**Kick-off: delivery robot for hospital wards**

Hospitals want to stop sending nurses to fetch medicines, samples and linen. We'll offer them a robot that drives itself along ward corridors with two cargo levels, each locked on its own. Plan for 800 a year.

**Cargo**
- 10 kg on each level, 20 kg in all. Each level takes a tote 270 wide, 230 high and 320 deep, or can be split for two patients.
- Cargo spaces to IP43, wiped daily with disinfectant.
- Staff can open them with a key when the power is gone. A closing door pushes with no more than 15 N at its free edge.

**Moving**
- At most 520 wide, 650 deep, 1200 high and 60 kg empty. It turns on the spot within a 750 mm circle, doors shut.
- 0.7 m/s on level floor. Fully loaded, it climbs ramps of 1 in 10 and holds there without power. It crosses a 10 mm sill from standstill.
- From full speed on level floor it stops within 0.3 m, empty or loaded, with every wheel still down.
- It notices people, beds and overhanging table tops. Someone walking behind can reach an emergency stop.
- One person can wheel a dead robot away.

**Power**
- Nine hours on a charge.
- It uses our existing docks, which it meets head on. They offer two level electrodes, 116 and 134 mm above the floor and 40 mm proud of the dock, at 54.6 V and 2 A.

**Making it**
We assemble and test in house, with a small machine shop. Regional suppliers cover castings, forgings, composites, mouldings, printed parts, weldments, sheet work, extrusions, formed plastics, springs, coatings, electronics and drives.

---

**What the ward asks of the machine**

I specify 48 kg empty. I estimate nearer 51 kg, so I size with that: 498 N empty and about 694 N with 20 kg aboard. I take 7° as the design slope, steeper than 1 in 10 (5.7°). It pulls with 694 × sin 7° = 85 N. The other hard cases are a sill from standstill, a sudden stop with an empty tower, and a hand in a closing door.

**Six wheels, with the driven pair in the middle**

Two driven wheels steer by their difference in speed, so no steering gear is needed. With the axle near the middle, the bumper's corners sweep a circle of 669 mm. An axle 180 mm further back could do with front casters only, but its circle would be about 980 mm. Keeping the axle central with front casters only also fails: the mass lies just 19 mm ahead of it, so only 498 N × 19 mm = 9.5 N m keeps the tower from tipping back, and a push of 10 N at 1000 mm height overcomes that. I use four casters, 355 mm apart along the robot when trailing.

Rigid drive wheels would then hang in the air at the foot of a ramp. With casters 157 mm ahead and 198 mm behind, a 7° foot leaves 157 × tan 7° × 198 / 355 = 10.8 mm under the tyre. Each drive wheel therefore trails on a sprung arm that swings 7° each way, or 11.8 mm up and 12.5 mm down at the wheel.

**Grip without lifting the casters**

The arm's pivot lies 100 mm ahead of the axle and 37 mm above the floor, so a forward thrust F adds 0.37 F to the tyres. The spring gives 5.87 N/mm × 17 mm = 100 N. Its lever of 78 mm against the wheel's 100 mm, plus about 41 N from arm and motor, puts 119 N under each tyre. Holding on 7° then needs a friction of 85 / (237 + 31) = 0.32 facing up and 85 / (237 − 31) = 0.41 facing down.

More preload would improve grip, but a stop takes load off the rear casters. Empty, they carry about 89 N and lose (118 × 313 − 44 × 157) / 355 = 85 N. Only 4 N remains, so the spring seats are set on scales.

**Wheel motors and brakes**

Each wheel needs 85 N × 0.085 m / 2 = 3.6 N m on the slope. A gearless hub motor rated at 5 N m, with a 12 N m peak, does this at 90 rpm, which is 0.8 m/s on a 170 mm tyre. It leaves the space between the wheels for the battery; an in-line geared motor would have just 34 mm between the arm and the battery's box. A 6003 and a 6002 bearing carry the drum on a fixed hollow shaft, which also carries the cable.

Two spring-applied brakes of 5 N m hold 10 / 0.085 = 118 N without power. A key in the lid draws both release levers through Bowden cables, so a dead robot rolls.

**Plate below, posts and decks above**

A 6 mm steel base plate carries casters, arms and battery. Four turned posts hold a 3 mm aluminium top plate. Above it stand four extruded 30 × 15 posts with three folded 2 mm decks. M6 tie screws run up from the base plate into the posts' screw ports. Laser cutting and folding suit 800 sets: hole patterns differ from deck to deck, and no die has to be made for each.

**Two small leaves instead of one door**

One door per level would swing about 326 mm into the corridor. Two leaves swing about 165 mm each and give each half its own lock. They are PC-ABS mouldings, as 3,200 a year repay a mould, each closed by a bonded back into a stiff box.

The worm gearmotor gives 0.9 N m, and gears of 17 and 24 teeth raise it to 1.27 N m at the leaf, against about 0.7 N m to squeeze the seal. A tolerance ring slips at 0.8 to 1 N m. That limits the leaf to 1.13 to 1.41 N m, or 6.9 to 8.7 N at its free edge. A stroke of 95° takes 2.2 s. Solenoid bolts lock the leaves, and a key on each level draws back either bolt by hand.

**Cargo spaces that can be wiped**

Each level is a formed tub and hood with round corners, and the tub holds a spill. With the divider and its floor rail out, the doorway is 302 mm wide, with 255 mm of height between sill and ceiling guide. The floor is about 370 mm deep, 345 mm of it level between the round corners. The two screw heads that locate the rail stay on it, about 5 mm high. Foam seals line the openings, and a lip closes the leaves' meeting edge.

**A skin in large formed pieces**

The side panels are nearly a metre tall. Thermoformed ABS, 3 mm thick, needs only one-sided tools, where injection moulds of that size would be hard to justify for 800 sets. Forming asks for draft, round corners and routed openings. Brackets are bonded inside, so few screws show.

**Sensing, stopping and cables**

A lidar looks through a slit from 212 to 237 mm high. Two cameras look level and a third looks 40° up, for table tops. The stop button sits at the back, 1000 mm high. Each of its two contacts opens one of two switches in series and also cuts the brake output.

Bought parts include motors, brakes, dampers, casters, gearmotors, locks, computers, sensors and a 48 V, 576 Wh pack to suit the docks' 54.6 V. The charging strips lie 22.5 mm behind the bumper's face, within the electrodes' 40 mm reach.

Cables rise through grommets in two rear ports of each deck: the 12 V and 24 V feeds on the left, Ethernet and the stop loops on the right. Each motor cable has a loop for the arm's stroke.

**Building and servicing**

Hub motors, arms and tower are built separately. Arms, yokes and motors go onto the base plate, then battery, electronics and top plate. The tower drops onto the posts' spigots. Casters, chin, skirts, lid, side panels and back panel follow. The back comes off after eight screws, four of them under caps. With the robot raised, the battery drops out below after four.

**Check against the brief**

- Payload, 2 × 10 kg: met for the decks' strength. Even held at its two sides only, a deck with 98 N in the middle sees 98 × 386 / 4 / (350 × 2² / 6) = 41 MPa, against a yield point of about 160 MPa. A load test is still due.
- Tote: met for size, with 302 × 255 mm clear and about 370 mm of depth. It must be lifted over a sill about 22 mm high. The rail's screw heads leave just 313 mm between them, so a tote 320 mm deep stands on at least one and may rock. The rail needs another hold, clear of the tote. Each level splits in two.
- Size: met, 459 × 565 × 1081 mm with the bumper, within 520 × 650 × 1200 mm. That leaves 61 mm of width and 85 mm of depth for the changes below.
- Mass: met, 48 kg specified and about 51 kg estimated, against 60 kg. About 9 kg remain for the ballast, the larger pack and the rear bumper together.
- Turning circle: met as drawn, 669 mm. The casters' new place widens it, and must keep it within 750 mm.
- Speed: met, 0.8 m/s against 0.7 m/s.
- Ramp: met for force, 118 N rated and braked against 85 N at 7°. Grip on wet floors is to be tested.
- Sill of 10 mm: to be tested. I estimate 220 N, against a peak of 24 / 0.085 = 282 N, and a friction of 0.7, which a polished floor may not give. The tyres need more preload. As that takes load off the casters, it has to be worked out together with their new place and the ballast below.
- Stop: 0.19 m at full brake force and 0.23 m at a friction of 0.5, before the brake's delay. To be tested, above all the 4 N left on the rear casters.
- Door force: met at the free edge, at most 8.7 N of the 15 N allowed. It rises toward the hinge, to 1.41 / 0.05 = 28 N at 50 mm from it, so the pinch on a finger there has to be worked out before release.
- Opening by key and wheeling away dead: provided for; hand forces to be tested.
- Nine hours: missed by the sum. 576 Wh / 60 W = 9.6 h to an empty pack, but the robot parks with a tenth left, after 8.6 h. The average load would have to stay under 57 W. As that isn't sure, the pack must grow to 14 Ah: 48 × 14 × 0.9 / 60 = 10.1 h. That allows 605 / 9 = 67 W while the pack is new, and the load is still to be tested against it. How much ageing takes off has to be worked out before the pack is chosen. It may need a larger box.
- IP43: to be tested, for the cargo levels only. Base and head just shed drips.
- Daily disinfectant: to be tested on the ABS and PC-ABS.
- Docks: met for height, with strips at 116 and 134 mm, for reach, 22.5 mm of the 40 mm, and for voltage, 54.6 V. At their 2 A the larger pack takes at least 14 / 2 = 7 h to fill.
- Obstacle sensing: to be tested. The bumper's travel stops only a creeping robot; at speed the sensors must act first. Nothing senses backward, so the robot may only creep when it backs out of a dock. The rear skirt must get a bumper too, wired to stop the robot even while the front one is bridged to back away from a hit; it adds about 20 mm of depth.
- Emergency stop within reach: met, on the back at 1000 mm height.

The weakest point is a forward push at the top. Empty, about 33 N at 1000 mm height lifts the first caster, and I estimate that about 59 N overturns the robot. The sprung tyres that give grip on ramps cause part of this. The front casters must move forward, with the bumper, chin, cameras and charging strips, which also adds to the 4 N left in a stop; against a sideways push all four must move outward, with the skirts. How far, and with how much low ballast, has to be worked out for someone who leans on the tower from any side, within the brief's size, mass and turning circle and the arms' swing. The shaft clamps' M6 screws are tightened crosswise to a set 4 N m, as their usual torque would bend the clamp plate.

The model below still lacks the casters' new place, the ballast, the rear bumper, the higher preload, the larger pack and the rail's new hold. All six must be in before release.

design.py (build123d, millimetres) builds the pieces and their assembly, and ends with product, the parts list, where each made piece names the folder of its shop programs. Its other words: bodies: what moves as one, the first standing still; joins: how the copies of a body hold; joints: a tree, each at 0 in the pose drawn; stops: copies that meet at the end of a range; loops: pins that close a linkage; couples: gears, screws, belts and cables; rolls: how it runs on the floor; springs: their two ends; cables: drawn only; order: each copy with the way it comes from, and how far; show: about six seconds of the product at work; along: threaded on before the wire is fixed; bends: pressed aside as the other moves; carries: the load of its use; yearly: how many are made in a year; spec: the ratings, loads, sizes and flows of such a product; drives: what moves each axis; tools: tool points with their payload. Part 1 of 4:

FILE: design.py
"""Hospital delivery robot: a differential-drive base under a tower of two locked cargo levels. It drives toward +y."""
import functools
import math

from build123d import *


# ================================================================ sizes
# Skin
WALL, GAP, BOND = 3, 1.5, 0.05  # shell wall, gap between panels, glue line
BACK, FRONT = -274.5, 267
CORNER_X = 223.5  # the corners' reach; the bowed sides stand 6 further out
BACK_R, BACK_CORNER_R, SIDE_R = 750, 105, 2500
FRONT_R, FRONT_CORNER_R = 1000, 65
SKIN = [  # z, reach of the rear corners, reach of the front corners, y of the back
    (40, 206, CORNER_X, -267), (90, 211, CORNER_X, -270), (170, 218, CORNER_X, -273), (270, CORNER_X, CORNER_X, BACK), (770, CORNER_X, CORNER_X, BACK),
    (833, 222, 222, -273), (890, 207, 217, -268), (940, 196, 212, -263), (990, 189, 205, -259), (1090, 184, 194, -254)]
SKIN_STEP = 25
BACK_SEAM = -228
FRONT_SEAM = 176
PANEL_FOOT, BACK_TOP, SIDE_FOOT = 91, 1049, 82
ARCH_HALF, ARCH_TOP = 120, 116
CAP_X, CAP_Z, CAP_D, CUP_D, CUP_FLOOR = 132, (487, 750), 26, 27, -249
EDGE_SCREW_X, EDGE_SCREW_Z = 182, (315, 538)
STOP_Z, STOP_CUP_D, STOP_FLOOR, STOP_GUARD_T = 1000, 48, -240, 2
STOP_HOLE = 22.5  # IEC 60947-5-1, D22
SPINE_W, SPINE_FLANGE, SPINE_SCREW_X, SPINE_SLOT, SPINE_Y = 56, 20, 38, (46, 34), STOP_FLOOR + WALL + 0.5
CUP_DRAFT, LIP_R = 8, 1
LID_SLOPE, LID_EDGE_Z, LID_LAP = 12, 990, 5  # the plane of the lid's rim, its height at y = 0, and how far the panels reach under it
LID_PLAN, LID_H, LID_R, LID_DRAFT = (194, 217, -269, 278), 41, 24, 4
SKIRT_PLAN, SKIRT_RADII = (204, 217, -263, 261), (BACK_R, 100, 60, FRONT_R)
SKIRT_LOW, SKIRT_HIGH, SKIRT_TUCK, SKIRT_END, SKIRT_DRAFT = 25, 89.5, 22, 94, 3
SKIRT_SCREWS = [(40, 228), (178, 106)]
SLIT_LOW, SLIT_HIGH = 212, 237  # lidar slit
WINDOW_Z, WINDOW_T = (150, 249), 2
BUMPER_Z, BUMPER_T, BUMPER_WRAP = (56, 80), 30, 48  # it leads the lid by 15 and the chin by 23, and wraps so many degrees round each corner
SCREEN_Y, SCREEN_VIEW, SCREEN_CASE, SCREEN_HOLE = 45, (258, 146), (272, 166), (278, 196)  # 11.6 inch
BEZEL, BEZEL_BOSS, BEZEL_BOSS_H = (316, 228), (110, 90), 10
BUTTON_AT, BUTTON_D = (40, -150), 16
SPEAKER_Y, SPEAKER_PITCH = 200, 6.5
ANTENNA_AT = [(-90, -195), (0, -205), (90, -195)]

# Base
BASE_Z, BASE_T = 98, 6
BASE_TOP = BASE_Z + BASE_T
SHELF_Z, SHELF_T = 193, 3  # the base's top plate
SHELF_TOP = SHELF_Z + SHELF_T
POST = (30, 15)
FRONT_POST, REAR_POST = (200.5, 135), (CAP_X, -218.5)
BASE_POST_D, SPIGOT_D, SPIGOT_L, SPIGOT_HOLE, POST_SOCKET = 20, 8.5, (3, 6.5), 8.8, (9.5, 7)
FRONT_CASTER, REAR_CASTER = (145, 177), (118, -178)  # as far out as they can swivel inside the skirts
CASTER_STEM, CASTER_R, CASTER_TRAIL, CASTER_ROOM = (10, 25), 37.5, 20, 64
CARRIER_T, CARRIER_Z, CARRIER_Y, CARRIER_HALF, CARRIER_WING, CARRIER_SCREW_X = 3, 65, (138, 170), 85, (175, 229), (25, 70)
BATTERY, BOX_T, BOX_FLANGE, BOX_SCREW_Y, PAD_T = (128, 250, 63), 1.5, 15, (-100, 100), 4
BOX_HALF, BOX_END, BOX_LOW = BATTERY[0] / 2 + BOX_T + 0.5, BATTERY[1] / 2 + BOX_T + 0.5, 30.5
BOX_SCREW_X = BOX_HALF + 10
DRIVER_SCREWS, CONVERTER_AT, CONVERTER_SCREW_Y = (35, 70), (38, 130), 36
POWER_BOARD_Y, POWER_BOARD, DOOR_BOARD, BOARD_EDGE, BOARD_T, BOARD_LIFT = -200, (124, 80), (100, 70), 5, 1.6, 10
DOOR_BOARD_Y, COMPUTER_Y, COMPUTER_SCREWS = 105, -70, (82, 40)
LIDAR_Y, LIDAR_SCREWS = 205, 30.5
SENSOR_Y, SENSOR_SCREWS, CAMERA_AT, CAMERA_SCREW, CAMERA_SLOT = 224, (60, 209), (92, 172), 22.5, (84, 22)
UP_CAMERA, UP_TILT, UP_BRACKET_W = (233, 159), 40, 72  # y and z of its back; it sees from 11 to 69 degrees up, a table's edge from 250 away
CONTACT_Z, CONTACT_BLOCK, CONTACT_PITCH, CONTACT_STRIP, CONTACT_SCREW = 125, (116, 38, 43), 18, (84, 8), 64
CONTACT_WALL, CONTACT_SLOT = 2.5, (2.2, 8.4)
CHIN_MOUNT_X = 110
BATTERY_PORT, BUMPER_PORT, SHELF_PORT, CABLE_PORT, PORT_D = (0, -146), (0, 186), (75, 45), (80, -193), 20
BUMPER_LEAD_Z = CARRIER_Z + CARRIER_T + 5
POWER_PLUGS = {"battery": (-42, 27), "drive": (42, 27), "charge": (-44, -26), "24 V": (20, 31), "12 V": (-14, 31), "stop": (43, -31), "bumper": (29, -32), "control": (5, -32),
               "buttons": (-18, -33), "on-off": (-32, -33), "right brake": (55, -13), "left brake": (55, 8)}
DOOR_PLUGS = {"right motor": (31, 27), "left motor": (-31, 27), "right lock": (10, 27), "left lock": (-10, 27), "right leaf": (19.5, 27), "left leaf": (-19.5, 27), "in": (27, -27), "out": (-27, -27)}

# Wheels and suspension
TRACK, WHEEL_R, TYRE_W = 370, 85, 40
DRUM_R, DRUM_BORE, DRUM_LIP = 68, 60, 71
COVER_SCREW_R, HUB_SCREW_R, ENCODER_R = 64, 26, 26
AXLE_D, AXLE_FLATS, AXLE_END, CABLE_BORE = 17, 15, -85, 10
# Two brakes of 5 N m hold 118 N; 70 kg pull with 84 N on 7 degrees
BRAKE_D, BRAKE_T, BRAKE_PLATE_T, BRAKE_SCREW_R, BRAKE_HEX = 83, 20, 3, 35, 36
ARM_X, ARM_W, CLEVIS_W, MOTOR_LEAD_X = 118, 36, 13, 79
# The tower stands on four casters under the base plate. Each drive wheel trails on a sprung arm, so that climbing presses its tyre down and braking doesn't jack the tower up
PIVOT, PIVOT_D, PIVOT_BOSS, PIN_L = (100, 37), 10, 12, 38.4  # y, z
ARM_BUSH_PLAY = 0.1  # before the bush is pressed in, which closes its bore to 10 D11
YOKE_W, YOKE_FOOT, YOKE_Y, YOKE_WEB, YOKE_SCREW, YOKE_DOWEL, DOWEL_D, DOWEL_HOLE = 55, (70, 24), (80, 110), 14, (28, 90), (21, 102), 5, 5.1
YOKE_ROOM, WELL_REAR = 150, -50  # half the front skirt's opening beside the yokes; the base plate's edge behind an arm
ARM_SWING, ARM_TOP = 7, 110  # degrees each way; z over the axle
FINGER_T, FINGER_LAP, FINGER_ROOT = 10, 13, (-42, -26)  # two fingers straddle the base plate's edge, and reach so far past their buffers' middles
LOW_EYE, LOW_EYE_W, EYE_PIN_HOLE, DAMPER_L, DAMPER_STROKE, DAMPER_LEAN = (42, 90), 10, 7.98, 105, 22, 55
# 5.9 N/mm, 17 mm preload; the seats are set on scales to 119 N under each tyre
SPRING_D, SPRING_WIRE, SPRING_L, SPRING_FREE, SPRING_COILS, SPRING_FROM = 28, 3, 58, 75, 9, 30
SEAT_THREAD, SEAT_D, SEAT_T = 20, 32, 6  # DIN 981 KM4, M20 x 1
CLAMP_SCREWS, CLAMP_W, CLAMP_T, CLAMP_FACE = (10, 15.5), 45, 10, WHEEL_R - AXLE_FLATS / 2 + 1  # the clamp screws are tightened crosswise to 4 N m
CHEEK_T, CHEEK_Y, CHEEK_FOOT, CHEEK_SCREW = 3, (100, 144), 25, 16
CHEEK_SCREW_Y = (CHEEK_Y[0] + 10, CHEEK_Y[1] - 10)
BUFFER_H, DROOP_BUFFER_Y, BUMP_BUFFER_Y = 8, -76, -62  # the droop buffer stands on the base plate, the bump buffer hangs under it
# Hand release: a key in the lid turns a crank to 15 degrees past its dead centre, and two Bowden cables draw the brakes' levers by 6.4, with 20 N each
HAND_LEVER, HAND_LEVER_PIVOT, HAND_LEVER_Z, HAND_CABLE_R, HAND_LEVER_TURN = (12, 2), 36, 11, 78, 8.7
BRAKE_KEY_Y, BRAKE_KEY_TURN, CRANK_R, CRANK_REST, CRANK_PIN = -90, 90, 11, 105, (4, 8)
ANCHOR_W, ANCHOR_T, ANCHOR_REACH, ADJUSTER_DEPTHS, WIRE_DEPTH = 32, 3, 39, (17, 28), 20

# Tower and doors
LEVEL, DECK_T, DECK_FLANGE, DECK_SCREW_DROP = 314, 2, 21, 13
DECK_Z = [280 + k * LEVEL for k in range(3)]  # upper faces
DOOR_Z = [z + (LEVEL - DECK_T) / 2 for z in DECK_Z[:2]]
LOCK_FACE = {-1: DECK_Z[0] - DECK_T, 1: DECK_Z[2]}  # the decks' outer faces, which carry the door drives; -1 is the lower level
DECK_HALF, DECK_REAR = FRONT_POST[0] - POST[1] / 2, REAR_POST[1] + POST[1] / 2
LINER_HALF, LINER_Y, LINER_H, LINER_WALL, LINER_DRAFT, LINER_R = 192, (-175, 216.5), 152.5, 2.5, 3, 16
LINER_TOP = 2 * LINER_H + BOND
LINER_SCREWS = [(s * 150, y) for s in (1, -1) for y in (-125, 170)]
RAIL_Y, RAIL_GROOVE, GUIDE_GROOVE, DIVIDER_T, DIVIDER_Y, DIVIDER_LEAD = (-148, 192), 23, 14, 4, (-164, 207.5), (24, 12)
RAIL_PEGS, PEG_HOLE, PEG_MOUTH, PEG_DEPTH, STILE_L = [(0, -138), (0, 182)], 7.6, 11, 6, 260
HINGE, NOSE_RADIUS, LEAF_HALF, LEAF_WALL, DOOR_SWING = (164, 236), 11, 142.5, 2.5, 95
LEAF_BACK_T, PULL, BOLT_HOLE = 1.5, (20, 70, 9), 7  # the pull's distance from the meeting edge, its length and its height
LEAF_SENSOR, SENSOR_D, MAGNET, MAGNET_SEAT = (24, 236), 6, (10, 2), 1
RECESS, RECESS_FLOOR, RECESS_DRAFT, RECESS_R, OPENING, OPENING_R, SEAL_T = (181, 145), 220, 3, 3, (152, 133), 12, 5
SILL_HOLE, SILL_BORE = 15, 13  # for a grommet, and through it: 1.9 clear round a shaft's corners
SILL_Z, SILL_SLOT, SILL_PARTING = sum(DOOR_Z) / 2, (354, 21), RECESS_FLOOR + RECESS_R
SHAFT_HEX, JOURNAL, SHAFT_SHOULDERS, SHAFT_ENDS = 8, 6, (-308.5, -4.5), (-314, 18)  # outward from the deck's outer face
SOCKET_HEX, SADDLE_Z, SADDLE_D, LEAF_SCREW_Y = 8.4, 105, 11, 7.5  # the sockets only guide the shaft; two screws draw it into open saddles
BUSH_HOLE, PINION_BUSH_HOLE = 10, 8
KEEPER, KEEPER_T, KEEPER_SCREW, KEEPER_TURN = (34, 16), 2, 12, -25
MODULE, GEAR_TEETH, PINION_TEETH, BACKLASH, TEETH_AT, SET_SCREW_AT, CLUTCH_SCREW_AT = 0.8, 24, 17, 0.1, (4.5, 10.5), 14.5, 15.5
MOTOR_LIFT, MOTOR_HOLES = 20, [(9, -9), (-24, 9), (-24, -9)]
BOLT_AT, BOLT_STROKE, LOCK_SCREW, LOCK_H, KNOB_D = (55, 243), 10, 18, 30, 28
LOCK_PLATE_T, LOCK_PLATE_HALF, LOCK_PLATE_Y, LOCK_TAB_W = 2, 80, (232, 256), 24
GUARD_D, GUARD_FLANGE, GUARD_L, BOLT_POCKET = 10, 13, 18.5, (14, 4.5)  # a bolt's guard ends 2.5 inside its pocket in the leaf: width, depth
KEY_D, KEY_FLATS, KEY_HOLE = 12, 10.6, 13  # the double D of a 12 mm cam lock, and its round hole in a shell
KEY_RISE, KEY_L, KEY_SQUARE, KEY_TURN, LEVER_T, LEVER_TIP_R = 14, 12.4, 5.5, 10.5, 2, 3
CLIP_L, CLIP_T, CLIP_BOSS, REAR_CLIP_Z, FRONT_CLIP_Z, HOOK_Z, HOOK_Y = 50, 3, 6, (*EDGE_SCREW_Z, 695), (340, 530, 720), (128, 435, 650), 168
MOUNT_W, MOUNT_LEGS, MOUNT_HOLES, LID_MOUNT = 24, (30, 23), (20, 15), (160, 110)
BRACKET_T = 2

# Holes
CLEAR = {3: 3.4, 4: 4.5, 5: 5.5, 6: 6.6, 10: 10.5}
SUNK_HEAD = 6.7  # ISO 10642 M3
CLINCH = {3: (4.2, 6.3, 1.5), 4: (5.4, 7.9, 2), 5: (6.4, 8.7, 2)}  # hole, body, height

BOTH = (1, -1)
UP, DOWN = (0, 0, 1), (0, 0, -1)
ON_BASE, HANGING = (Align.CENTER, Align.CENTER, Align.MIN), (Align.CENTER, Align.CENTER, Align.MAX)


def sin(degrees):
    return math.sin(math.radians(degrees))


def cos(degrees):
    return math.cos(math.radians(degrees))


def tan(degrees):
    return math.tan(math.radians(degrees))


def pair(x, y):
    return [(x, y), (-x, y)]


def four(x, y, about=(0, 0)):
    return [(about[0] + a * x, about[1] + b * y) for b in BOTH for a in BOTH]


LID_PLANE = Plane((0, 0, LID_EDGE_Z), x_dir=(1, 0, 0), z_dir=(0, sin(LID_SLOPE), cos(LID_SLOPE)))
TOP_EYE = (LOW_EYE[0] + DAMPER_L * cos(DAMPER_LEAN), LOW_EYE[1] + DAMPER_L * sin(DAMPER_LEAN))
MESH = MODULE * (GEAR_TEETH + PINION_TEETH) / 2
PINION_AT = (HINGE[0] - MESH * cos(45), HINGE[1] - MESH * sin(45))
MOTOR_POSTS = [p for x, y in MOTOR_HOLES for p in pair(PINION_AT[0] + x, PINION_AT[1] + y)]
LOCK_SCREWS = [(s * BOLT_AT[0] + e * LOCK_SCREW, BOLT_AT[1]) for s in BOTH for e in BOTH]
KEEPER_SCREWS = [p for e in BOTH for p in pair(HINGE[0] + e * KEEPER_SCREW * cos(KEEPER_TURN), HINGE[1] + e * KEEPER_SCREW * sin(KEEPER_TURN))]
POWER_BOARD_SCREWS = four(POWER_BOARD[0] / 2 - BOARD_EDGE, POWER_BOARD[1] / 2 - BOARD_EDGE, (0, POWER_BOARD_Y))
DOOR_BOARD_SCREWS = four(DOOR_BOARD[0] / 2 - BOARD_EDGE, DOOR_BOARD[1] / 2 - BOARD_EDGE, (0, DOOR_BOARD_Y))
CASTERS = pair(*FRONT_CASTER) + pair(*REAR_CASTER)
CARRIER_SCREWS = [p for x in CARRIER_SCREW_X for p in pair(x, CARRIER_Y[0] + 10)]
YOKE_SCREWS = [(s * ARM_X + e * YOKE_SCREW[0], YOKE_SCREW[1]) for s in BOTH for e in BOTH]
YOKE_DOWELS = [(s * ARM_X + e * YOKE_DOWEL[0], YOKE_DOWEL[1]) for s in BOTH for e in BOTH]
CHEEK_SCREWS = [(s * ARM_X + e * (PIN_L / 2 + CHEEK_SCREW), y) for s in BOTH for e in BOTH for y in CHEEK_SCREW_Y]
BOX_SCREWS = [p for y in BOX_SCREW_Y for p in pair(BOX_SCREW_X, y)]
CONVERTER_SCREWS = [(s * CONVERTER_AT[0], CONVERTER_AT[1] + e * CONVERTER_SCREW_Y) for s in BOTH for e in BOTH]
SPACERS = [(x, end * y) for end in (-1, 1) for p in SKIRT_SCREWS for x, y in pair(*p)]
POSTS = pair(*FRONT_POST) + pair(*REAR_POST)
LID_MOUNT_SCREWS = four(LID_MOUNT[0] - MOUNT_HOLES[0], LID_MOUNT[1])


# ================================================================ shapes that several pieces share
def plan_arcs(rear_x, front_x, back, front, radii=(BACK_R, BACK_CORNER_R, FRONT_CORNER_R, FRONT_R)):
    """Centres and radii of the five tangent arcs of a plan's right half: back, rear corner, side, front corner, front."""
    back_r, rear_r, fore_r, front_r = radii
    back_c, front_c = Vector(0, back + back_r), Vector(0, front - front_r)
    rear_c = Vector(rear_x - rear_r, back_c.Y - math.sqrt((back_r - rear_r) ** 2 - (rear_x - rear_r) ** 2))
    fore_c = Vector(front_x - fore_r, front_c.Y + math.sqrt((front_r - fore_r) ** 2 - (front_x - fore_r) ** 2))
    span, way = (fore_c - rear_c).length, (fore_c - rear_c).normalized()
    along = ((SIDE_R - rear_r) ** 2 - (SIDE_R - fore_r) ** 2 + span ** 2) / (2 * span)
    side_c = rear_c + way * along + Vector(-way.Y, way.X) * math.sqrt((SIDE_R - rear_r) ** 2 - along ** 2)
    return [(back_c, back_r), (rear_c, rear_r), (side_c, SIDE_R), (fore_c, fore_r), (front_c, front_r)]


def plan(arcs, inset=0.0):
    """The closed plan of those arcs, drawn in by inset."""
    ways = [((b[0] - a[0]) if a[1] > b[1] else (a[0] - b[0])).normalized() for a, b in zip(arcs, arcs[1:])]
    ends = [c + way * (r - inset) for (c, r), way in zip(arcs, ways)]
    mids = [c + way.normalized() * (r - inset) for (c, r), way in zip(arcs, [Vector(0, -1), *(a + b for a, b in zip(ways, ways[1:])), Vector(0, 1)])]
    right = [p for two in zip(mids, ends) for p in two]
    ring = right[1:] + [mids[-1]] + [Vector(-p.X, p.Y) for p in right[::-1]] + [right[1]]
    return Face(Wire([Edge.make_three_point_arc(*ring[k:k + 3]) for k in range(0, 16, 2)]))


def skin_row(z):
    """The skin's plan at a height, on curves through the rows that never overshoot them."""
    rates = [[(v - u) / (b[0] - a[0]) for u, v in zip(a[1:], b[1:])] for a, b in zip(SKIN, SKIN[1:])]
    slopes = [rates[0], *([2 * p * q / (p + q) if p * q > 0 else 0 for p, q in zip(a, b)] for a, b in zip(rates, rates[1:])), rates[-1]]
    k = max(i for i in range(len(SKIN) - 1) if SKIN[i][0] <= z)
    h = SKIN[k + 1][0] - SKIN[k][0]
    t = (z - SKIN[k][0]) / h
    row = [(1 + 2 * t) * (1 - t) ** 2 * a + t * (1 - t) ** 2 * h * p + t * t * (3 - 2 * t) * b + t * t * (t - 1) * h * q
           for a, b, p, q in zip(SKIN[k][1:], SKIN[k + 1][1:], slopes[k], slopes[k + 1])]
    return plan_arcs(*row, FRONT)


WAIST = plan_arcs(CORNER_X, CORNER_X, BACK, FRONT)
LID_ARCS = plan_arcs(*LID_PLAN, radii=(BACK_R, BACK_CORNER_R + 7, FRONT_CORNER_R + 7, FRONT_R))
SKIRT_ARCS = plan_arcs(*SKIRT_PLAN, radii=SKIRT_RADII)


@functools.cache
def skin(inset=0.0):
    """The tower as one solid, or the room that lies inset inside it."""
    return Solid.make_loft([(Pos(0, 0, z) * plan(skin_row(z), inset)).outer_wire() for z in range(SKIN[0][0], SKIN[-1][0] + 1, SKIN_STEP)])


def slab(x=(-300, 300), y=(-300, 300), z=(0, 1200)):
    return Solid.make_box(x[1] - x[0], y[1] - y[0], z[1] - z[0], Plane((x[0], y[0], z[0])))


@functools.cache
def dish(arcs, height, radius, draft, inset=0.0, past=0.0):
    """A drafted pan on a plan, its rim at z = 0 and its flat at z = height, with a rolled edge; past runs it on beyond the rim."""
    centre = (height - radius) * tan(draft) + radius / cos(draft)
    roll = [(centre - (radius - inset) * cos(a), height - radius + (radius - inset) * sin(a)) for a in (draft + (90 - draft) * k / 8 for k in range(9))]
    wires = [(Pos(0, 0, z) * plan(arcs, d)).outer_wire() for d, z in [(inset / cos(draft) - past * tan(draft), -past), *roll]]
    faces = [*Solid.make_loft(wires[:2], ruled=True).faces().sort_by(Axis.Z)[:-1], *Solid.make_loft(wires[1:]).faces().sort_by(Axis.Z)[1:]]
    return Solid(Shell(faces)).fix()


def rounded(points, radius):
    """A polygon whose corners are rounded: by one radius, or by one for each corner."""
    radii = radius if isinstance(radius, (list, tuple)) else [radius] * len(points)
    ring, runs = [Vector(*p) for p in points], []
    for before, corner, after, r in zip(ring[-1:] + ring[:-1], ring, ring[1:] + ring[:1], radii):
        back, on = (before - corner).normalized(), (after - corner).normalized()
        half = back.get_angle(on) / 2
        runs.append((corner + back * r / tan(half), corner + (back + on).normalized() * (r / sin(half) - r), corner + on * r / tan(half)) if r else (corner,))
    edges = []
    for run, following in zip(runs, runs[1:] + runs[:1]):
        edges += [Edge.make_three_point_arc(*run)] if len(run) == 3 else []
        edges += [Edge.make_line(run[-1], following[0])] if (run[-1] - following[0]).length > 1e-6 else []
    face = Face(Wire(edges))
    return face if face.normal_at().Z > 0 else -face


def folded(points, t):
    """The section of a sheet that is bent at a radius of one thickness: points run along one face, and the metal lies on their left."""
    line = [Vector(*p) for p in points]
    ways = [(b - a).normalized() for a, b in zip(line, line[1:])]
    lefts = [Vector(-w.Y, w.X) for w in ways]
    other = [p + (a + b) * t / (1 + a.dot(b)) for p, a, b in zip(line, lefts[:1] + lefts, lefts + lefts[-1:])]
    near = [0, *(2 * t if a.cross(b).Z > 0 else t for a, b in zip(ways, ways[1:])), 0]
    return rounded([(p.X, p.Y) for p in line + other[::-1]], near + [3 * t - r if r else 0 for r in near[::-1]])


def turned(profile, radius=0):
    """A round piece about z, from the corners (r, z) of its half section."""
    return Solid.revolve(Plane.XZ * rounded(profile, radius), 360, Axis.Z)


def drafted(plane, size, corner, height, draft, centre=(0, 0)):
    """A block with round corners that stands on a plane and draws in by the draft."""
    with BuildPart() as block:
        for rise in (0, height):
            less = abs(rise) * tan(draft)
            with BuildSketch(plane.offset(rise)):
                with Locations(centre):
                    if corner:
                        RectangleRounded(size[0] - 2 * less, size[1] - 2 * less, corner - less)
                    else:
                        Rectangle(size[0] - 2 * less, size[1] - 2 * less)
        loft(ruled=True)
    return block.part


def circles(points, d, mode=Mode.SUBTRACT):
    """Round holes in the sketch that is being drawn."""
    with Locations(*points):
        Circle(d / 2, mode=mode)


def rods(places, d, length):
    """Cylinders about the z of each place, to cut holes with."""
    return [Solid.make_cylinder(d / 2, length, Plane(p).offset(-length / 2)) for p in places]


def at(point, z=UP, x=None):
    return Plane(tuple(point), z_dir=tuple(z), x_dir=tuple(x or ((1, 0, 0) if abs(Vector(z).normalized().Z) > 0.9 else UP))).location


def involute(teeth):
    """The outline of a 20 degree spur gear, with a tooth on +x."""
    pitch = MODULE * teeth / 2
    base, tip, root = pitch * cos(20), pitch + MODULE, pitch - 1.25 * MODULE

    def spot(r, side, turn):
        roll = math.degrees(math.acos(min(base / r, 1)))
        half = math.degrees((math.pi * MODULE / 2 - BACKLASH) / (2 * pitch) + tan(20) - tan(roll)) - 20 + roll
        return Vector(r * cos(turn + side * half), r * sin(turn + side * half))

    edges, foot = [], max(base, root)
    for turn in (360 * k / teeth for k in range(teeth)):
        rise, fall = ([spot(r, side, turn) for r in (foot, (2 * foot + 3 * tip) / 5 - 0.3, tip)] for side in (-1, 1))
        edges += [Edge.make_line(spot(root, -1, turn), rise[0]), Edge.make_three_point_arc(*rise), Edge.make_line(rise[2], fall[2]), Edge.make_three_point_arc(*fall[::-1]),
                  Edge.make_line(fall[0], spot(root, 1, turn)), Edge.make_line(spot(root, 1, turn), spot(root, -1, turn + 360 / teeth))]
    return Face(Wire(edges))


# ================================================================ shells
def pressed_in(body, pockets, lip):
    """The body with formed pockets, whose mouths are rounded."""
    for pocket in pockets:
        cut, wall = body.cut(pocket).solid(), pocket.shell()
        near = [e for e in cut.edges() if wall.distance_to(e @ 0.5) < 0.01]
        body = cut.fillet(lip, [e for e in near if body.shell().distance_to(e @ 0.5) < 0.01])
    return body


def dimple(x, z, floor, d, grow):
    """A round recess in the back, d across at its floor; grow gives the face behind it."""
    wall = d / 2 + grow / cos(CUP_DRAFT)
    cup = turned([(0, -grow), (wall - grow * tan(CUP_DRAFT), -grow), (wall + 40 * tan(CUP_DRAFT), 40), (0, 40)], [0, LIP_R + grow, 0, 0])
    return at((x, floor, z), (0, -1, 0)) * cup


@functools.cache
def back_form(inset):
    """All that lies behind the back's outer face, or behind its inner one."""
    cups = [dimple(x, z, CUP_FLOOR, CUP_D, inset) for x in (CAP_X, -CAP_X) for z in CAP_Z] + [dimple(0, STOP_Z, STOP_FLOOR, STOP_CUP_D, inset)]
    return pressed_in((skin(inset) & slab(y=(-300, BACK_SEAM + 15 + inset), z=(60 - inset, 1080 + inset))).solid(), cups, LIP_R + WALL - inset)


def edge_screw(side, z, depth=0):
    """The place of a screw near the back panel's edge, square to the rear corner."""
    centre, r = WAIST[1]
    way = Vector(side * (EDGE_SCREW_X - centre.X), -math.sqrt(r ** 2 - (EDGE_SCREW_X - centre.X) ** 2)) / r
    return at(Vector(side * centre.X, centre.Y, z) + way * (r - depth), way)


def make_back_panel():
    with BuildPart() as panel:
        add(back_form(0) & slab(y=(-300, BACK_SEAM), z=(PANEL_FOOT, BACK_TOP)))
        add(back_form(WALL), mode=Mode.SUBTRACT)
        add(rods([at((s * CAP_X, CUP_FLOOR, z), (0, -1, 0)) for s in BOTH for z in CAP_Z], CLEAR[6], 12)
            + rods([at((0, STOP_FLOOR, STOP_Z), (0, -1, 0))], STOP_HOLE, 12)
            + rods([edge_screw(s, z) for s in BOTH for z in EDGE_SCREW_Z], 5.5, 12), mode=Mode.SUBTRACT)
    return panel.part


def under_lid(y):
    """The height of a panel's top edge."""
    return LID_EDGE_Z - y * tan(LID_SLOPE) + LID_LAP


@functools.cache
def make_right_panel():
    rear, fore = BACK_SEAM + GAP, FRONT_SEAM - GAP
    with BuildPart() as panel:
        with BuildSketch(Plane.YZ):
            with BuildLine():
                Polyline((ARCH_HALF, SIDE_FOOT), (fore, SIDE_FOOT), (fore, under_lid(fore)), (rear, under_lid(rear)), (rear, SIDE_FOOT), (-ARCH_HALF, SIDE_FOOT))
                ThreePointArc((-ARCH_HALF, SIDE_FOOT), (0, ARCH_TOP), (ARCH_HALF, SIDE_FOOT))
            make_face()
        extrude(amount=300)
        add(skin(), mode=Mode.INTERSECT)
        add(skin(WALL), mode=Mode.SUBTRACT)
    return panel.part


def make_left_panel():
    with BuildPart() as panel:
        add(mirror(make_right_panel(), Plane.YZ, mode=Mode.PRIVATE))
    return panel.part


def facing_front(y):
    """A plane that looks forward; its x is the robot's -x, and its y the height."""
    return Plane((0, y, 0), x_dir=(-1, 0, 0), z_dir=(0, 1, 0))


def recess(grow):
    """The room of all four leaves; grow gives the face behind it."""
    more = grow / cos(RECESS_DRAFT) - grow * tan(RECESS_DRAFT)
    room = drafted(facing_front(RECESS_FLOOR - grow), (2 * (RECESS[0] + more), LEVEL + 2 * (RECESS[1] + more)), 8 + more, 60, -RECESS_DRAFT, (0, SILL_Z)).solid()
    return room.fillet(RECESS_R + grow, room.faces().sort_by(Axis.Y)[0].edges())


@functools.cache
def surround_form(inset):
    body = (skin(inset) & slab(y=(FRONT_SEAM - 15 - inset, 300), z=(200 - inset, 1000 + inset))).solid()
    return pressed_in(body, [recess(inset)], 2 * WALL - inset)


def brow_line():
    """The corners of the surround's top edge, from the front; it runs just under the lid's rim."""
    return [(-230, under_lid(FRONT_SEAM)), (-205, under_lid(FRONT_SEAM + 25)), (-170, under_lid(FRONT - 20)), (170, under_lid(FRONT - 20)), (205, under_lid(FRONT_SEAM + 25)), (230, under_lid(FRONT_SEAM))]


def surround_holes():
    """Where the shafts and the bolts pass the recess's sill and its ceiling, with each hole's size."""
    return [(at((*p, z + v * RECESS[1]), (0, 0, -v)), d) for p in pair(*HINGE) + pair(*BOLT_AT) for z, v, d in zip(DOOR_Z, (-1, 1), (SILL_HOLE, SILL_BORE))]


def key_locks():
    """One a level, between its two bolts; the y of each place points the way that the bolts draw back."""
    return [at((0, FRONT, LOCK_FACE[v] + v * KEY_RISE), (0, 1, 0), (-v, 0, 0)) for v in (-1, 1)]


def make_door_surround():
    with BuildPart() as panel:
        with BuildSketch(facing_front(FRONT_SEAM)):
            add(rounded([(230, SLIT_HIGH), (-230, SLIT_HIGH), *brow_line()], 0))
            with Locations(*[(0, z) for z in DOOR_Z]):
                RectangleRounded(2 * OPENING[0], 2 * OPENING[1], OPENING_R, mode=Mode.SUBTRACT)
            with Locations((0, SILL_Z)):  # for the middle deck's nose and the middle sill's lips
                RectangleRounded(*SILL_SLOT, 9, mode=Mode.SUBTRACT)
        extrude(amount=100)
        add(surround_form(0), mode=Mode.INTERSECT)
        add(surround_form(WALL), mode=Mode.SUBTRACT)
        add([rods([place], d, 11)[0] for place, d in surround_holes()] + rods(key_locks(), KEY_HOLE, 11), mode=Mode.SUBTRACT)
    return panel.part


def chin_openings():
    with BuildSketch() as openings:
        with Locations(*pair(*CAMERA_AT)):
            SlotOverall(*CAMERA_SLOT)
        with Locations((0, CONTACT_Z)):
            RectangleRounded(CONTACT_BLOCK[0] + 2, CONTACT_BLOCK[1] + 2, 6)
        add(rounded([(-40, CAMERA_AT[1]), (40, CAMERA_AT[1]), (68, SLIT_LOW + 12), (-68, SLIT_LOW + 12)], 6))  # for the camera that looks up
    return openings.sketch


def make_chin():
    with BuildPart() as panel:
        add(skin() & slab(y=(FRONT_SEAM, 300), z=(PANEL_FOOT, SLIT_LOW)))
        add(skin(WALL), mode=Mode.SUBTRACT)
        with BuildSketch(facing_front(FRONT - 40)):
            add(chin_openings())
        extrude(amount=50, mode=Mode.SUBTRACT)
    return panel.part


def make_sensor_window():  # passes only infrared, for the lidar and the depth cameras
    with BuildPart() as pane:
        add(skin(WALL + 2 * BOND) & slab(y=(FRONT_SEAM + 2, 300), z=WINDOW_Z))
        add(skin(WALL + 2 * BOND + WINDOW_T), mode=Mode.SUBTRACT)
    return pane.part


def speaker_holes():
    return [(0, SPEAKER_Y)] + [(ring * SPEAKER_PITCH * cos(60 * k / ring), SPEAKER_Y + ring * SPEAKER_PITCH * sin(60 * k / ring)) for ring in (1, 2) for k in range(6 * ring)]


def lid_form(inset=0.0, past=0.0):
    return dish(tuple(LID_ARCS), LID_H, LID_R, LID_DRAFT, inset, past)


def make_lid():
    with BuildPart() as lid:
        add(lid_form())
        add(lid_form(WALL, 5), mode=Mode.SUBTRACT)
        with BuildSketch(Plane.XY.offset(LID_H)):
            with Locations((0, SCREEN_Y)):
                RectangleRounded(*SCREEN_HOLE, 6)
            circles(pair(*BUTTON_AT), BUTTON_D + 0.5, Mode.ADD)
            circles([(0, BRAKE_KEY_Y)], KEY_HOLE, Mode.ADD)
            circles(speaker_holes(), 3, Mode.ADD)
        extrude(amount=6, both=True, mode=Mode.SUBTRACT)
    return lid.part


def skirt_form(inset=0.0, past=0.0):
    return Pos(0, 0, SKIRT_HIGH) * Rot(0, 180, 0) * dish(tuple(SKIRT_ARCS), SKIRT_HIGH - SKIRT_LOW, SKIRT_TUCK, SKIRT_DRAFT, inset, past)


def skirt_opening(end):
    """The opening in a skirt's floor, round two casters, the battery box's end and, in front, the yokes."""
    caster, half = (FRONT_CASTER, YOKE_ROOM) if end > 0 else (REAR_CASTER, REAR_CASTER[0])
    with BuildSketch() as opening:
        with Locations((0, end * (BOX_END - 19))):
            Rectangle(2 * half, 62)
        circles(pair(*caster), 2 * CASTER_ROOM, Mode.ADD)
        fillet([v for v in opening.vertices() if abs(v.Y) > SKIRT_END and abs(v.X) < half + 1 and abs(v.Y - caster[1]) > 1], 8)
    return opening.sketch


def skirt(end):
    with BuildPart() as half:
        add(skirt_form() & slab(y=sorted((end * SKIRT_END, end * 300))))
        add(skirt_form(WALL, 5), mode=Mode.SUBTRACT)
        with BuildSketch():
            add(skirt_opening(end))
            circles([p for p in SPACERS if p[1] * end > 0], 5.5, Mode.ADD)
        extrude(amount=SKIRT_HIGH + 1, mode=Mode.SUBTRACT)
        if end > 0:
            add(rods([at((0, SKIRT_PLAN[3], BUMPER_LEAD_Z), (0, 1, 0))], 6, 14), mode=Mode.SUBTRACT)
    return half.part


def make_rear_skirt():
    return skirt(-1)


def make_front_skirt():
    return skirt(1)


def liner_form(inset=0.0, past=0.0):
    """Half a liner, its floor on z = 0."""
    more = past * tan(LINER_DRAFT) - inset
    size = (2 * (LINER_HALF + more), LINER_Y[1] - LINER_Y[0] + 2 * more)
    tub = drafted(Plane.XY.offset(LINER_H + past), size, 28 + more, inset - LINER_H - past, LINER_DRAFT, (0, sum(LINER_Y) / 2)).solid()
    return tub.fillet(LINER_R - inset, tub.faces().sort_by(Axis.Z)[0].edges())


TUB_SILL = DOOR_Z[0] - OPENING[1] - DECK_Z[0]
HOOD_SILL = LINER_TOP - TUB_SILL - 2 * OPENING[1]


def doorway_plane(sill):
    """At the middle of a liner's sill, parallel to its back wall."""
    return Plane((0, LINER_Y[1] - (LINER_H - sill) * tan(LINER_DRAFT), sill), x_dir=(-1, 0, 0), z_dir=(0, cos(LINER_DRAFT), sin(LINER_DRAFT)))


def liner_half(sill, screws):
    with BuildPart() as half:
        add(liner_form())
        add(liner_form(LINER_WALL, 5), mode=Mode.SUBTRACT)
        with BuildSketch(doorway_plane(sill).offset(-8)):
            with Locations((0, OPENING[1])):
                RectangleRounded(2 * OPENING[0], 2 * OPENING[1], OPENING_R)
        extrude(amount=30, mode=Mode.SUBTRACT)
        if screws:
            add(rods([Pos(p) for p in screws], 5.5, 12), mode=Mode.SUBTRACT)
    return half.part


def make_liner_tub():  # holds a spill, with a sealing washer under each screw
    return liner_half(TUB_SILL, LINER_SCREWS + RAIL_PEGS)


def make_liner_hood():
    return liner_half(HOOD_SILL, [])


# ================================================================ mouldings
def cap_notch():
    """A blade goes in here, and levers under the cap's top."""
    return drafted(Plane.XY, (8, 6), 0, 10, 3, (-CAP_D / 2 - 1, 0))


def make_screw_cap():
    """Four springy fingers, 1 thick, grip the knurled head of an ISO 4762 M5 screw, and let go at about 15 N."""
    r = CAP_D / 2
    with BuildPart() as cap:
        add(turned([(0, 8.4), (4.11, 8.4), (4.15, 4.3), (4.15, 1.4), (4.4, 1), (5.2, 1), (5.3, 8.4), (r - 1.7, 8.4), (r - 1.5, 0), (r, 0), (r - 0.2, 10), (0, 10)], [0, 0.4, 0, 0, 0, 0, 0.4, 0.6, 0, 0, 2, 0]))
        for slit in ((14, 3), (3, 14)):
            add(drafted(Plane.XY, slit, 0, 8.4, 2), mode=Mode.SUBTRACT)
        add(cap_notch(), mode=Mode.SUBTRACT)
    return cap.part


def make_stop_guard():
    r, t, h = STOP_CUP_D / 2 - 0.5, STOP_GUARD_T, 17
    with BuildPart() as guard:
        add(turned([(STOP_HOLE / 2, 0), (r, 0), (r + h * tan(CUP_DRAFT), h), (r - t + h * tan(CUP_DRAFT), h), (r - t + t * tan(CUP_DRAFT), t), (STOP_HOLE / 2, t)], [0, 3, 0, 0, 1, 0]))
    return guard.part


def make_screen_bezel():
    with BuildPart() as bezel:
        add(drafted(Plane.XY, BEZEL, 18, WALL, 1.5))
        chamfer(bezel.edges().group_by(Axis.Z)[-1], 1.2)
        add(drafted(Plane.XY, SCREEN_VIEW, 3, WALL, -25), mode=Mode.SUBTRACT)
        with Locations(*four(*BEZEL_BOSS)):
            Cone(3.1, 3.3, BEZEL_BOSS_H, align=HANGING)
        fillet([e for e in bezel.edges().filter_by(GeomType.CIRCLE) if e.is_closed and abs(e.arc_center.Z) < 0.01], 0.75)
        with Locations(*four(*BEZEL_BOSS)):
            add(turned([(0, 0), (1.1, 0), (1.2, -BEZEL_BOSS_H), (0, -BEZEL_BOSS_H)], [0, 0.7, 0, 0]), mode=Mode.SUBTRACT)
    return bezel.part


SILL_HALF = LEVEL / 2 - RECESS[1]


def sill_form(inset=0.0, past=0.0):
    """The middle sill ahead of its parting, or the room inside it; past runs it on rearward."""
    plane, high = facing_front(SILL_PARTING - past), SILL_HALF - inset / cos(RECESS_DRAFT) + (past - RECESS_R) * tan(RECESS_DRAFT)
    with BuildPart() as bar:
        extrude(plan(WAIST, inset), 20, both=True)
        add(drafted(plane, (2 * RECESS[0] + 10, 2 * high), 0, 60, RECESS_DRAFT), mode=Mode.INTERSECT)
        fillet(bar.edges().filter_by(GeomType.LINE, reverse=True), 2 * WALL - inset)
        add(drafted(plane, (2 * (RECESS[0] - inset), 40), 0, 60, 1), mode=Mode.INTERSECT)
        fillet([e for e in bar.edges() if e.bounding_box().size.X < 1 and abs(e.center().X) > RECESS[0] - 5 and e.center().Y > SILL_PARTING + 1], 1.5)
    return bar.part


def sill_blank():
    outside, inside = sill_form(), sill_form(WALL, 8)
    with BuildPart() as sill:
        add(outside)
        add(drafted(facing_front(SILL_PARTING), (SILL_SLOT[0] - 2, 2 * (SILL_HALF - RECESS_R * tan(RECESS_DRAFT))), 0, -RECESS_R + BOND, 1))  # rim
        add(drafted(facing_front(SILL_PARTING), (SILL_SLOT[0] - 20, SILL_SLOT[1] - 0.2), 0, -RECESS_R - 2.5, 1))  # lips
        add(inside, mode=Mode.SUBTRACT)
    return sill.part


def sill_holes():
    return [(at((*p, v * SILL_HALF), (0, 0, v)), d) for p in pair(*HINGE) for v, d in ((1, SILL_HOLE), (-1, SILL_BORE))]


def make_middle_sill():  # the bar between the levels, bonded on the recess's floor
    with BuildPart() as sill:
        add(sill_blank())
        add([rods([place], d, 11)[0] for place, d in sill_holes()], mode=Mode.SUBTRACT)
    return sill.part


LEAF_CENTRE = Vector(-HINGE[0], FRONT - FRONT_R - HINGE[1])  # of its face, from the hinge
LEAF_EDGE = 1 - HINGE[0]
LEAF_BOLT = (BOLT_AT[0] - HINGE[0], BOLT_AT[1] - HINGE[1])
LEAF_MAGNET = (LEAF_SENSOR[0] - HINGE[0], LEAF_SENSOR[1] - HINGE[1])
HUB_DEPTH, LEAF_DRAFT = 30, 0.8
SADDLES = [at((0, 0, e * SADDLE_Z), (0, 1, 0)) for e in BOTH]


def leaf_plan(inset=0.0):
    """A right leaf from above, about its hinge; inset gives the room behind its face."""
    nose, reach = NOSE_RADIUS - inset, LEAF_CENTRE.length + NOSE_RADIUS - inset
    on_face = [(x, LEAF_CENTRE.Y + math.sqrt(reach ** 2 - (x - LEAF_CENTRE.X) ** 2)) for x in (LEAF_EDGE - 1, LEAF_EDGE / 2)]
    crest = -LEAF_CENTRE.normalized() * nose
    with BuildSketch() as outline:
        with BuildLine():
            ThreePointArc(*on_face, crest)
            RadiusArc(crest, (nose, 0), nose)
            if inset:
                Polyline((nose, 0), (20, 0), (20, -20), (LEAF_EDGE - 1, -20), on_face[0])
            else:
                RadiusArc((nose, 0), (0, -nose), nose)
                Polyline((0, -nose), (LEAF_EDGE - 1, -nose), on_face[0])
        make_face()
    return outline.sketch


def leaf_cell(x, z):
    return drafted(facing_front(-NOSE_RADIUS), (x[1] - x[0], z[1] - z[0]), 0, 40, 0.6, (-sum(x) / 2, sum(z) / 2))


@functools.cache
def leaf_blank():
    with BuildPart() as blank:
        with BuildSketch():
            add(leaf_plan())
        extrude(amount=LEAF_HALF + 1, both=True)
        add(drafted(facing_front(-NOSE_RADIUS), (200, 2 * LEAF_HALF), 0, 40, LEAF_DRAFT, (-LEAF_EDGE - 100, 0)), mode=Mode.INTERSECT)
        face = LEAF_CENTRE.Y + LEAF_CENTRE.length + NOSE_RADIUS
        add(drafted(facing_front(face - 1), (LEAF_WALL, PULL[1]), 1.1, PULL[2] + 1, 1, (-LEAF_EDGE - PULL[0], 0)))  # to pull the leaf open by, without power
        fillet([e for e in blank.edges() if abs(e.center().Z) < PULL[1] and abs(e.center().X - LEAF_EDGE - PULL[0]) < 2 and e.bounding_box().max.Y < face + 0.5], 0.8)
        with Locations(*SADDLES):
            add(turned([(0, SHAFT_HEX / 2), (CLEAR[3] / 2, SHAFT_HEX / 2), (CLEAR[3] / 2 + 0.05, LEAF_SCREW_Y), (3.15, LEAF_SCREW_Y), (3.25, 13), (0, 13)]), mode=Mode.SUBTRACT)
    return blank.part


def leaf_pins(end, length=0):
    """The hexagon that guides the shaft, the bolt's pocket and hole, and the seat for the magnet, at the top (1) or the bottom (-1)."""
    with BuildPart() as pins:
        with BuildSketch(Plane.XY.offset(end * (LEAF_HALF - BOLT_POCKET[1]))) as pocket:
            add(leaf_plan(LEAF_WALL))
            with Locations((LEAF_BOLT[0], 18 - NOSE_RADIUS)):
                Rectangle(BOLT_POCKET[0], 40, mode=Mode.INTERSECT)
            fillet(pocket.vertices(), 1)
        extrude(amount=BOLT_POCKET[1] + 1 + length, dir=(0, 0, end), taper=-1)
        with BuildSketch(Plane.XY.offset(end * (LEAF_HALF - HUB_DEPTH))):
            RegularPolygon(SOCKET_HEX / 2, 6, major_radius=False)
        extrude(amount=HUB_DEPTH + 1 + length, dir=(0, 0, end), taper=-0.5)
        add(at((0, 0, end * LEAF_HALF), (0, 0, end)) * turned([(0, -1.1), (4.3, -1.1), (5.3, -0.1), (5.3 + (1 + length) * tan(1), 1 + length), (0, 1 + length)]))  # lead-in
        for point, d, depth in ((LEAF_BOLT, BOLT_HOLE, BOLT_POCKET[1] + 5), (LEAF_MAGNET, MAGNET[0] + 0.2, MAGNET_SEAT)):
            with BuildSketch(Plane.XY.offset(end * (LEAF_HALF - depth))):
                circles([point], d, Mode.ADD)
            extrude(amount=end * (depth + 1 + length))
    return pins.part


def leaf_bosses():
    """What stands in the hollows: the walls round the bolts' pockets, and the saddles, each open to half of the shaft's hexagon."""
    with BuildPart() as bosses:
        with Locations(*SADDLES):
            add(turned([(0, 1.5), (SADDLE_D / 2, 1.5), (SADDLE_D / 2 + 0.2, 12), (0, 12)]))
        with BuildSketch():
            RegularPolygon(SHAFT_HEX / 2, 6, major_radius=False)
        extrude(amount=LEAF_HALF, both=True, mode=Mode.SUBTRACT)
        for end in BOTH:
            add(drafted(facing_front(-NOSE_RADIUS), (BOLT_POCKET[0] + 2 * LEAF_WALL, 2 * (BOLT_POCKET[1] + LEAF_WALL)), 2.5, 40, -0.6, (-LEAF_BOLT[0], end * LEAF_HALF)))
    return bosses.part


def leaf_cells():
    """The hollows between the ribs in a leaf's back."""
    inner, rib = LEAF_HALF - LEAF_WALL, 1.4
    bays = [(-inner, -47 - rib / 2), (-47 + rib / 2, 47 - rib / 2), (47 + rib / 2, inner)]
    hubs = [(-inner, -129.5), (-127.5, -117), (-115, 115), (117, 127.5), (129.5, inner)]
    cells = [leaf_cell((LEAF_EDGE + LEAF_WALL, -9.6), z) for z in bays] + [leaf_cell((-8, 19), z) for z in hubs]
    room, bosses = extrude(leaf_plan(LEAF_WALL), LEAF_HALF, both=True), leaf_bosses().solids()
    cells = [(cell & room).solid() for cell in cells]
    return [cell.fillet(0.7, [e for e in cell.edges() if e.bounding_box().max.Y > 0.01 - NOSE_RADIUS and e.bounding_box().min.X < 18.9]).cut(*bosses).solid() for cell in cells]

def make_door_leaf():  # turned over, it is the left leaf
    cells = leaf_cells()
    with BuildPart() as leaf:
        add(leaf_blank())
        add(cells, mode=Mode.SUBTRACT)
        add([leaf_pins(end) for end in BOTH], mode=Mode.SUBTRACT)
    return leaf.part


def contact_slots():
    return four(CONTACT_STRIP[0] / 2 - 0.5, CONTACT_PITCH / 2)


def make_contact_block():  # its back lies on z = 0
    wide, high, deep = CONTACT_BLOCK
    with BuildPart() as block:
        add(drafted(Plane.XY, (wide, high), 5, deep, 1))
        add(drafted(Plane.XY, (2 * CONTACT_SCREW + 12, 20), 5, CONTACT_WALL, 1))
        add(drafted(Plane.XY, (wide - 2 * CONTACT_WALL, high - 2 * CONTACT_WALL), 2.5, deep - CONTACT_WALL, 1), mode=Mode.SUBTRACT)
        fillet(block.edges().filter_by_position(Axis.Z, deep - CONTACT_WALL - 0.01, deep - CONTACT_WALL + 0.01), 0.8)
        add(rods([Pos(p) for p in pair(CONTACT_SCREW, 0)], CLEAR[3], 8), mode=Mode.SUBTRACT)
        with BuildSketch(Plane.XY.offset(deep)):
            with Locations(*contact_slots()):
                Rectangle(*CONTACT_SLOT)
        extrude(amount=-3, mode=Mode.SUBTRACT)
    return block.part


def make_tyre():  # solid rubber with cored holes
    half = TYRE_W / 2
    with BuildPart() as tyre:
        add(turned([(DRUM_R, -half), (WHEEL_R - 1, -half), (WHEEL_R, 0), (WHEEL_R - 1, half), (DRUM_R, half)], [0, 4, 0, 4, 0]))
        with PolarLocations(76.5, 30):
            Cylinder(3, TYRE_W, mode=Mode.SUBTRACT)
        for side, start in ((1, 6), (-1, 0)):
            with BuildSketch(Plane.XY.offset(side * 4)):
                with PolarLocations(WHEEL_R, 15, start_angle=6 + 2 * start):
                    Rectangle(6, 3)
            extrude(amount=side * half, mode=Mode.SUBTRACT)
    return tyre.part


def make_hub_cap():
    with BuildPart() as cap:
        add(turned([(0, 7), (20.3, 7), (20.5, 0), (31, 0), (30.9, 2), (22.5, 2), (22.3, 9), (0, 9)], [0, 0.4, 0, 0, 0, 0.4, 2, 0]))
        with PolarLocations(HUB_SCREW_R, 3):
            Cylinder(CLEAR[3] / 2, 6, mode=Mode.SUBTRACT)
    return cap.part


# ================================================================ sheet metal, all of it
def make_base_plate():
    with BuildPart() as plate:
        with BuildSketch():
            add(plan(skin_row(BASE_Z), 2 * WALL))
            for s in BOTH:  # room for the wheel, the brake, the arm with its damper, and the motor cable's loop
                well = [(240, -97), (240, 98), (155, 98), (155, YOKE_Y[0]), (ARM_X - 22, YOKE_Y[0]), (ARM_X - 22, 30), (MOTOR_LEAD_X - 7, 30), (MOTOR_LEAD_X - 7, -26), (ARM_X - 22, WELL_REAR), (155, WELL_REAR), (155, -97)]
                add(rounded([(s * x, y) for x, y in well], [0, 0, 6, 4, 4, 4, 8, 8, 4, 3, 6]), mode=Mode.SUBTRACT)
            circles(CASTERS, CLEAR[10])
            circles([BATTERY_PORT, BUMPER_PORT], PORT_D)
            circles(POSTS, SPIGOT_HOLE)
            circles(pair(CHIN_MOUNT_X, chin_mount(1).position.Y), 5.5)
            circles(YOKE_DOWELS, DOWEL_HOLE)
            circles(YOKE_SCREWS, CLEAR[6])
            circles(CHEEK_SCREWS + CARRIER_SCREWS + pair(ARM_X, DROOP_BUFFER_Y) + pair(ARM_X, BUMP_BUFFER_Y), 6)
            circles(BOX_SCREWS + SPACERS + four(*DRIVER_SCREWS) + CONVERTER_SCREWS + pair(*SENSOR_SCREWS), 4)
            circles(POWER_BOARD_SCREWS, 3)
        extrude(amount=BASE_T)
    return plate.part


def make_top_plate():
    with BuildPart() as plate:
        with BuildSketch():
            add(plan(skin_row(SHELF_Z), 3 * WALL))
            circles(POSTS, SPIGOT_HOLE)
            circles(pair(*CABLE_PORT) + pair(*SHELF_PORT), PORT_D)
            circles(four(*COMPUTER_SCREWS, (0, COMPUTER_Y)), CLINCH[4][0])
            circles(four(LIDAR_SCREWS, LIDAR_SCREWS, (0, LIDAR_Y)), CLEAR[3])
            circles(DOOR_BOARD_SCREWS, CLINCH[3][0])
            with Locations((0, FRONT)):  # out of the way of the camera that looks up
                RectangleRounded(120, 36, 6, mode=Mode.SUBTRACT)
            with Locations(*pair(150, 60)):  # air from the base to the computer's fan
                with GridLocations(18, 0, 3, 1):
                    SlotOverall(70, 10, rotation=90, mode=Mode.SUBTRACT)
        extrude(amount=SHELF_T)
    return plate.part


DECK_SIDE_Y, DECK_REAR_X = (-150, 200), REAR_POST[0] + POST[0] / 2
HEAD_COMPUTER_Y, HEAD_COMPUTER_SCREWS = -50, (72, 35)


def deck_screws(side):
    """Where a deck's flanges lie on the front and the rear post, looking out."""
    return [at((side * DECK_HALF, FRONT_POST[1], -DECK_SCREW_DROP), (side, 0, 0)), at((side * REAR_POST[0], DECK_REAR, -DECK_SCREW_DROP), (0, -1, 0))]


def spine_screws(*deck_heights):
    return [at((x, y, z - DECK_SCREW_DROP), (0, -1, 0)) for z in deck_heights for x, y in pair(SPINE_SCREW_X, DECK_REAR)]


def deck(level):
    """Its upper face is z = 0, and three edges are folded down."""
    side, rear, reach = DECK_HALF - 2 * DECK_T, DECK_REAR + 2 * DECK_T, FRONT_R - 8
    nose = [(x, FRONT - FRONT_R + math.sqrt(reach ** 2 - x ** 2)) for x in (174, 0)]
    shoulder = [(x, RECESS_FLOOR - 2 * WALL) for x in (side, nose[0][0])] if level == 1 else [(side, DECK_SIDE_Y[1] + 24)]
    with BuildPart() as part:
        with BuildSketch():
            with BuildLine():
                right = [(DECK_REAR_X, rear), (DECK_REAR_X, rear + 6), (side - 4, DECK_SIDE_Y[0]), (side, DECK_SIDE_Y[0]), *shoulder, nose[0]]
                Polyline(*[(-x, y) for x, y in right[::-1]], *right)
                ThreePointArc(nose[0], nose[1], (-nose[0][0], nose[0][1]))
            make_face()
            circles(pair(*CABLE_PORT), PORT_D)
            circles(pair(*HINGE), BUSH_HOLE)
            if level < 2:
                circles(LINER_SCREWS + RAIL_PEGS, CLINCH[4][0])
            if level != 1:
                circles(MOTOR_POSTS + LOCK_SCREWS + KEEPER_SCREWS, CLINCH[3][0])
                circles(pair(*PINION_AT), PINION_BUSH_HOLE)
                circles(pair(*BOLT_AT), GUARD_D)
                circles(pair(*LEAF_SENSOR), SENSOR_D + 0.4)
            if level == 2:
                circles(DOOR_BOARD_SCREWS, CLINCH[3][0])
                circles(LID_MOUNT_SCREWS + four(*HEAD_COMPUTER_SCREWS, (0, HEAD_COMPUTER_Y)), CLINCH[4][0])
        extrude(amount=-DECK_T)
        flange = folded([(0, -DECK_FLANGE), (0, 0), (-3 * DECK_T, 0)], DECK_T)
        for edge, way, half in (((DECK_HALF, sum(DECK_SIDE_Y) / 2), (1, 0), (DECK_SIDE_Y[1] - DECK_SIDE_Y[0]) / 2), ((-DECK_HALF, sum(DECK_SIDE_Y) / 2), (-1, 0), (DECK_SIDE_Y[1] - DECK_SIDE_Y[0]) / 2), ((0, DECK_REAR), (0, -1), DECK_REAR_X)):
            with BuildSketch(Plane((*edge, 0), x_dir=(*way, 0), z_dir=(way[1], -way[0], 0))):
                add(flange)
            extrude(amount=half, both=True)
        add(rods(deck_screws(1) + deck_screws(-1), CLINCH[5][0], 6), mode=Mode.SUBTRACT)
        if level > 0:
            add(rods(spine_screws(0), CLINCH[4][0], 6), mode=Mode.SUBTRACT)
    return part.part


def make_lower_deck():
    return deck(0)


def make_middle_deck():
    return deck(1)


def make_top_deck():
    return deck(2)


def make_stop_spine():  # a hat section on two decks, which backs the stop button's cup; the button's nut rises in its slot as the back panel goes on
    half = [(-SPINE_W / 2 - SPINE_FLANGE, DECK_REAR - BRACKET_T), (-SPINE_W / 2, DECK_REAR - BRACKET_T), (-SPINE_W / 2, SPINE_Y)]
    foot = DECK_Z[1] - DECK_FLANGE
    with BuildPart() as spine:
        with BuildSketch(Plane.XY.offset(foot)):
            add(folded(half + [(-x, y) for x, y in half[::-1]], BRACKET_T))
        extrude(amount=STOP_Z + 30 - foot)
        with BuildSketch(facing_front(SPINE_Y)):
            with Locations((0, STOP_Z - (SPINE_SLOT[0] - SPINE_SLOT[1]) / 2)):
                SlotOverall(*SPINE_SLOT, rotation=90)
        extrude(amount=BRACKET_T, mode=Mode.SUBTRACT)
        add(rods(spine_screws(*DECK_Z[1:]), CLEAR[4], 6), mode=Mode.SUBTRACT)
    return spine.part


def make_battery_box():
    reach = BOX_HALF + BOX_FLANGE
    with BuildPart() as box:
        with BuildSketch(Plane.XZ):
            add(folded([(-reach, BASE_Z - BOX_T), (-BOX_HALF, BASE_Z - BOX_T), (-BOX_HALF, BOX_LOW), (BOX_HALF, BOX_LOW), (BOX_HALF, BASE_Z - BOX_T), (reach, BASE_Z - BOX_T)], BOX_T))
        extrude(amount=BOX_END - 12, both=True)
        with BuildSketch(Plane.YZ):
            add(folded([(-BOX_END, BOX_LOW + 32), (-BOX_END, BOX_LOW), (BOX_END, BOX_LOW), (BOX_END, BOX_LOW + 32)], BOX_T))
        extrude(amount=40, both=True)
        add(rods([Pos(*p, BASE_Z) for p in BOX_SCREWS], CLEAR[4], 6), mode=Mode.SUBTRACT)
        with BuildSketch(Plane.XY.offset(BASE_Z)):  # the motor cables pass here
            with Locations(*pair(reach, 0)):
                RectangleRounded(16, 50, 4)
        extrude(amount=-BOX_T, mode=Mode.SUBTRACT)
    return box.part


def cheek(side):
    """One of the two walls that carry a damper's upper pin: it stands on x = 0, and its foot points to that side."""
    with BuildPart() as wall:
        with BuildSketch(Plane.XZ.offset(-60)):
            add(folded([(0, TOP_EYE[1] + 20), (0, BASE_TOP), (CHEEK_FOOT, BASE_TOP)], CHEEK_T))
        extrude(amount=-100)
        with BuildSketch(Plane.YZ):
            add(rounded([(CHEEK_Y[0], BASE_TOP - 1), (CHEEK_Y[1], BASE_TOP - 1), (CHEEK_Y[1], BASE_TOP + 24), (TOP_EYE[0] + 8, TOP_EYE[1] + 12), (TOP_EYE[0] - 16, TOP_EYE[1] + 12), (CHEEK_Y[0], BASE_TOP + 20)],
                        [0, 0, 10, 10, 8, 6]))
            circles([TOP_EYE], CLEAR[6])
        extrude(amount=CHEEK_FOOT, mode=Mode.INTERSECT)
        add(rods([Pos(CHEEK_SCREW, y, BASE_TOP) for y in CHEEK_SCREW_Y], CLEAR[6], 8), mode=Mode.SUBTRACT)
        if side < 0:
            mirror(about=Plane.YZ, mode=Mode.REPLACE)
    return wall.part


def make_right_cheek():
    return cheek(1)


def make_left_cheek():
    return cheek(-1)
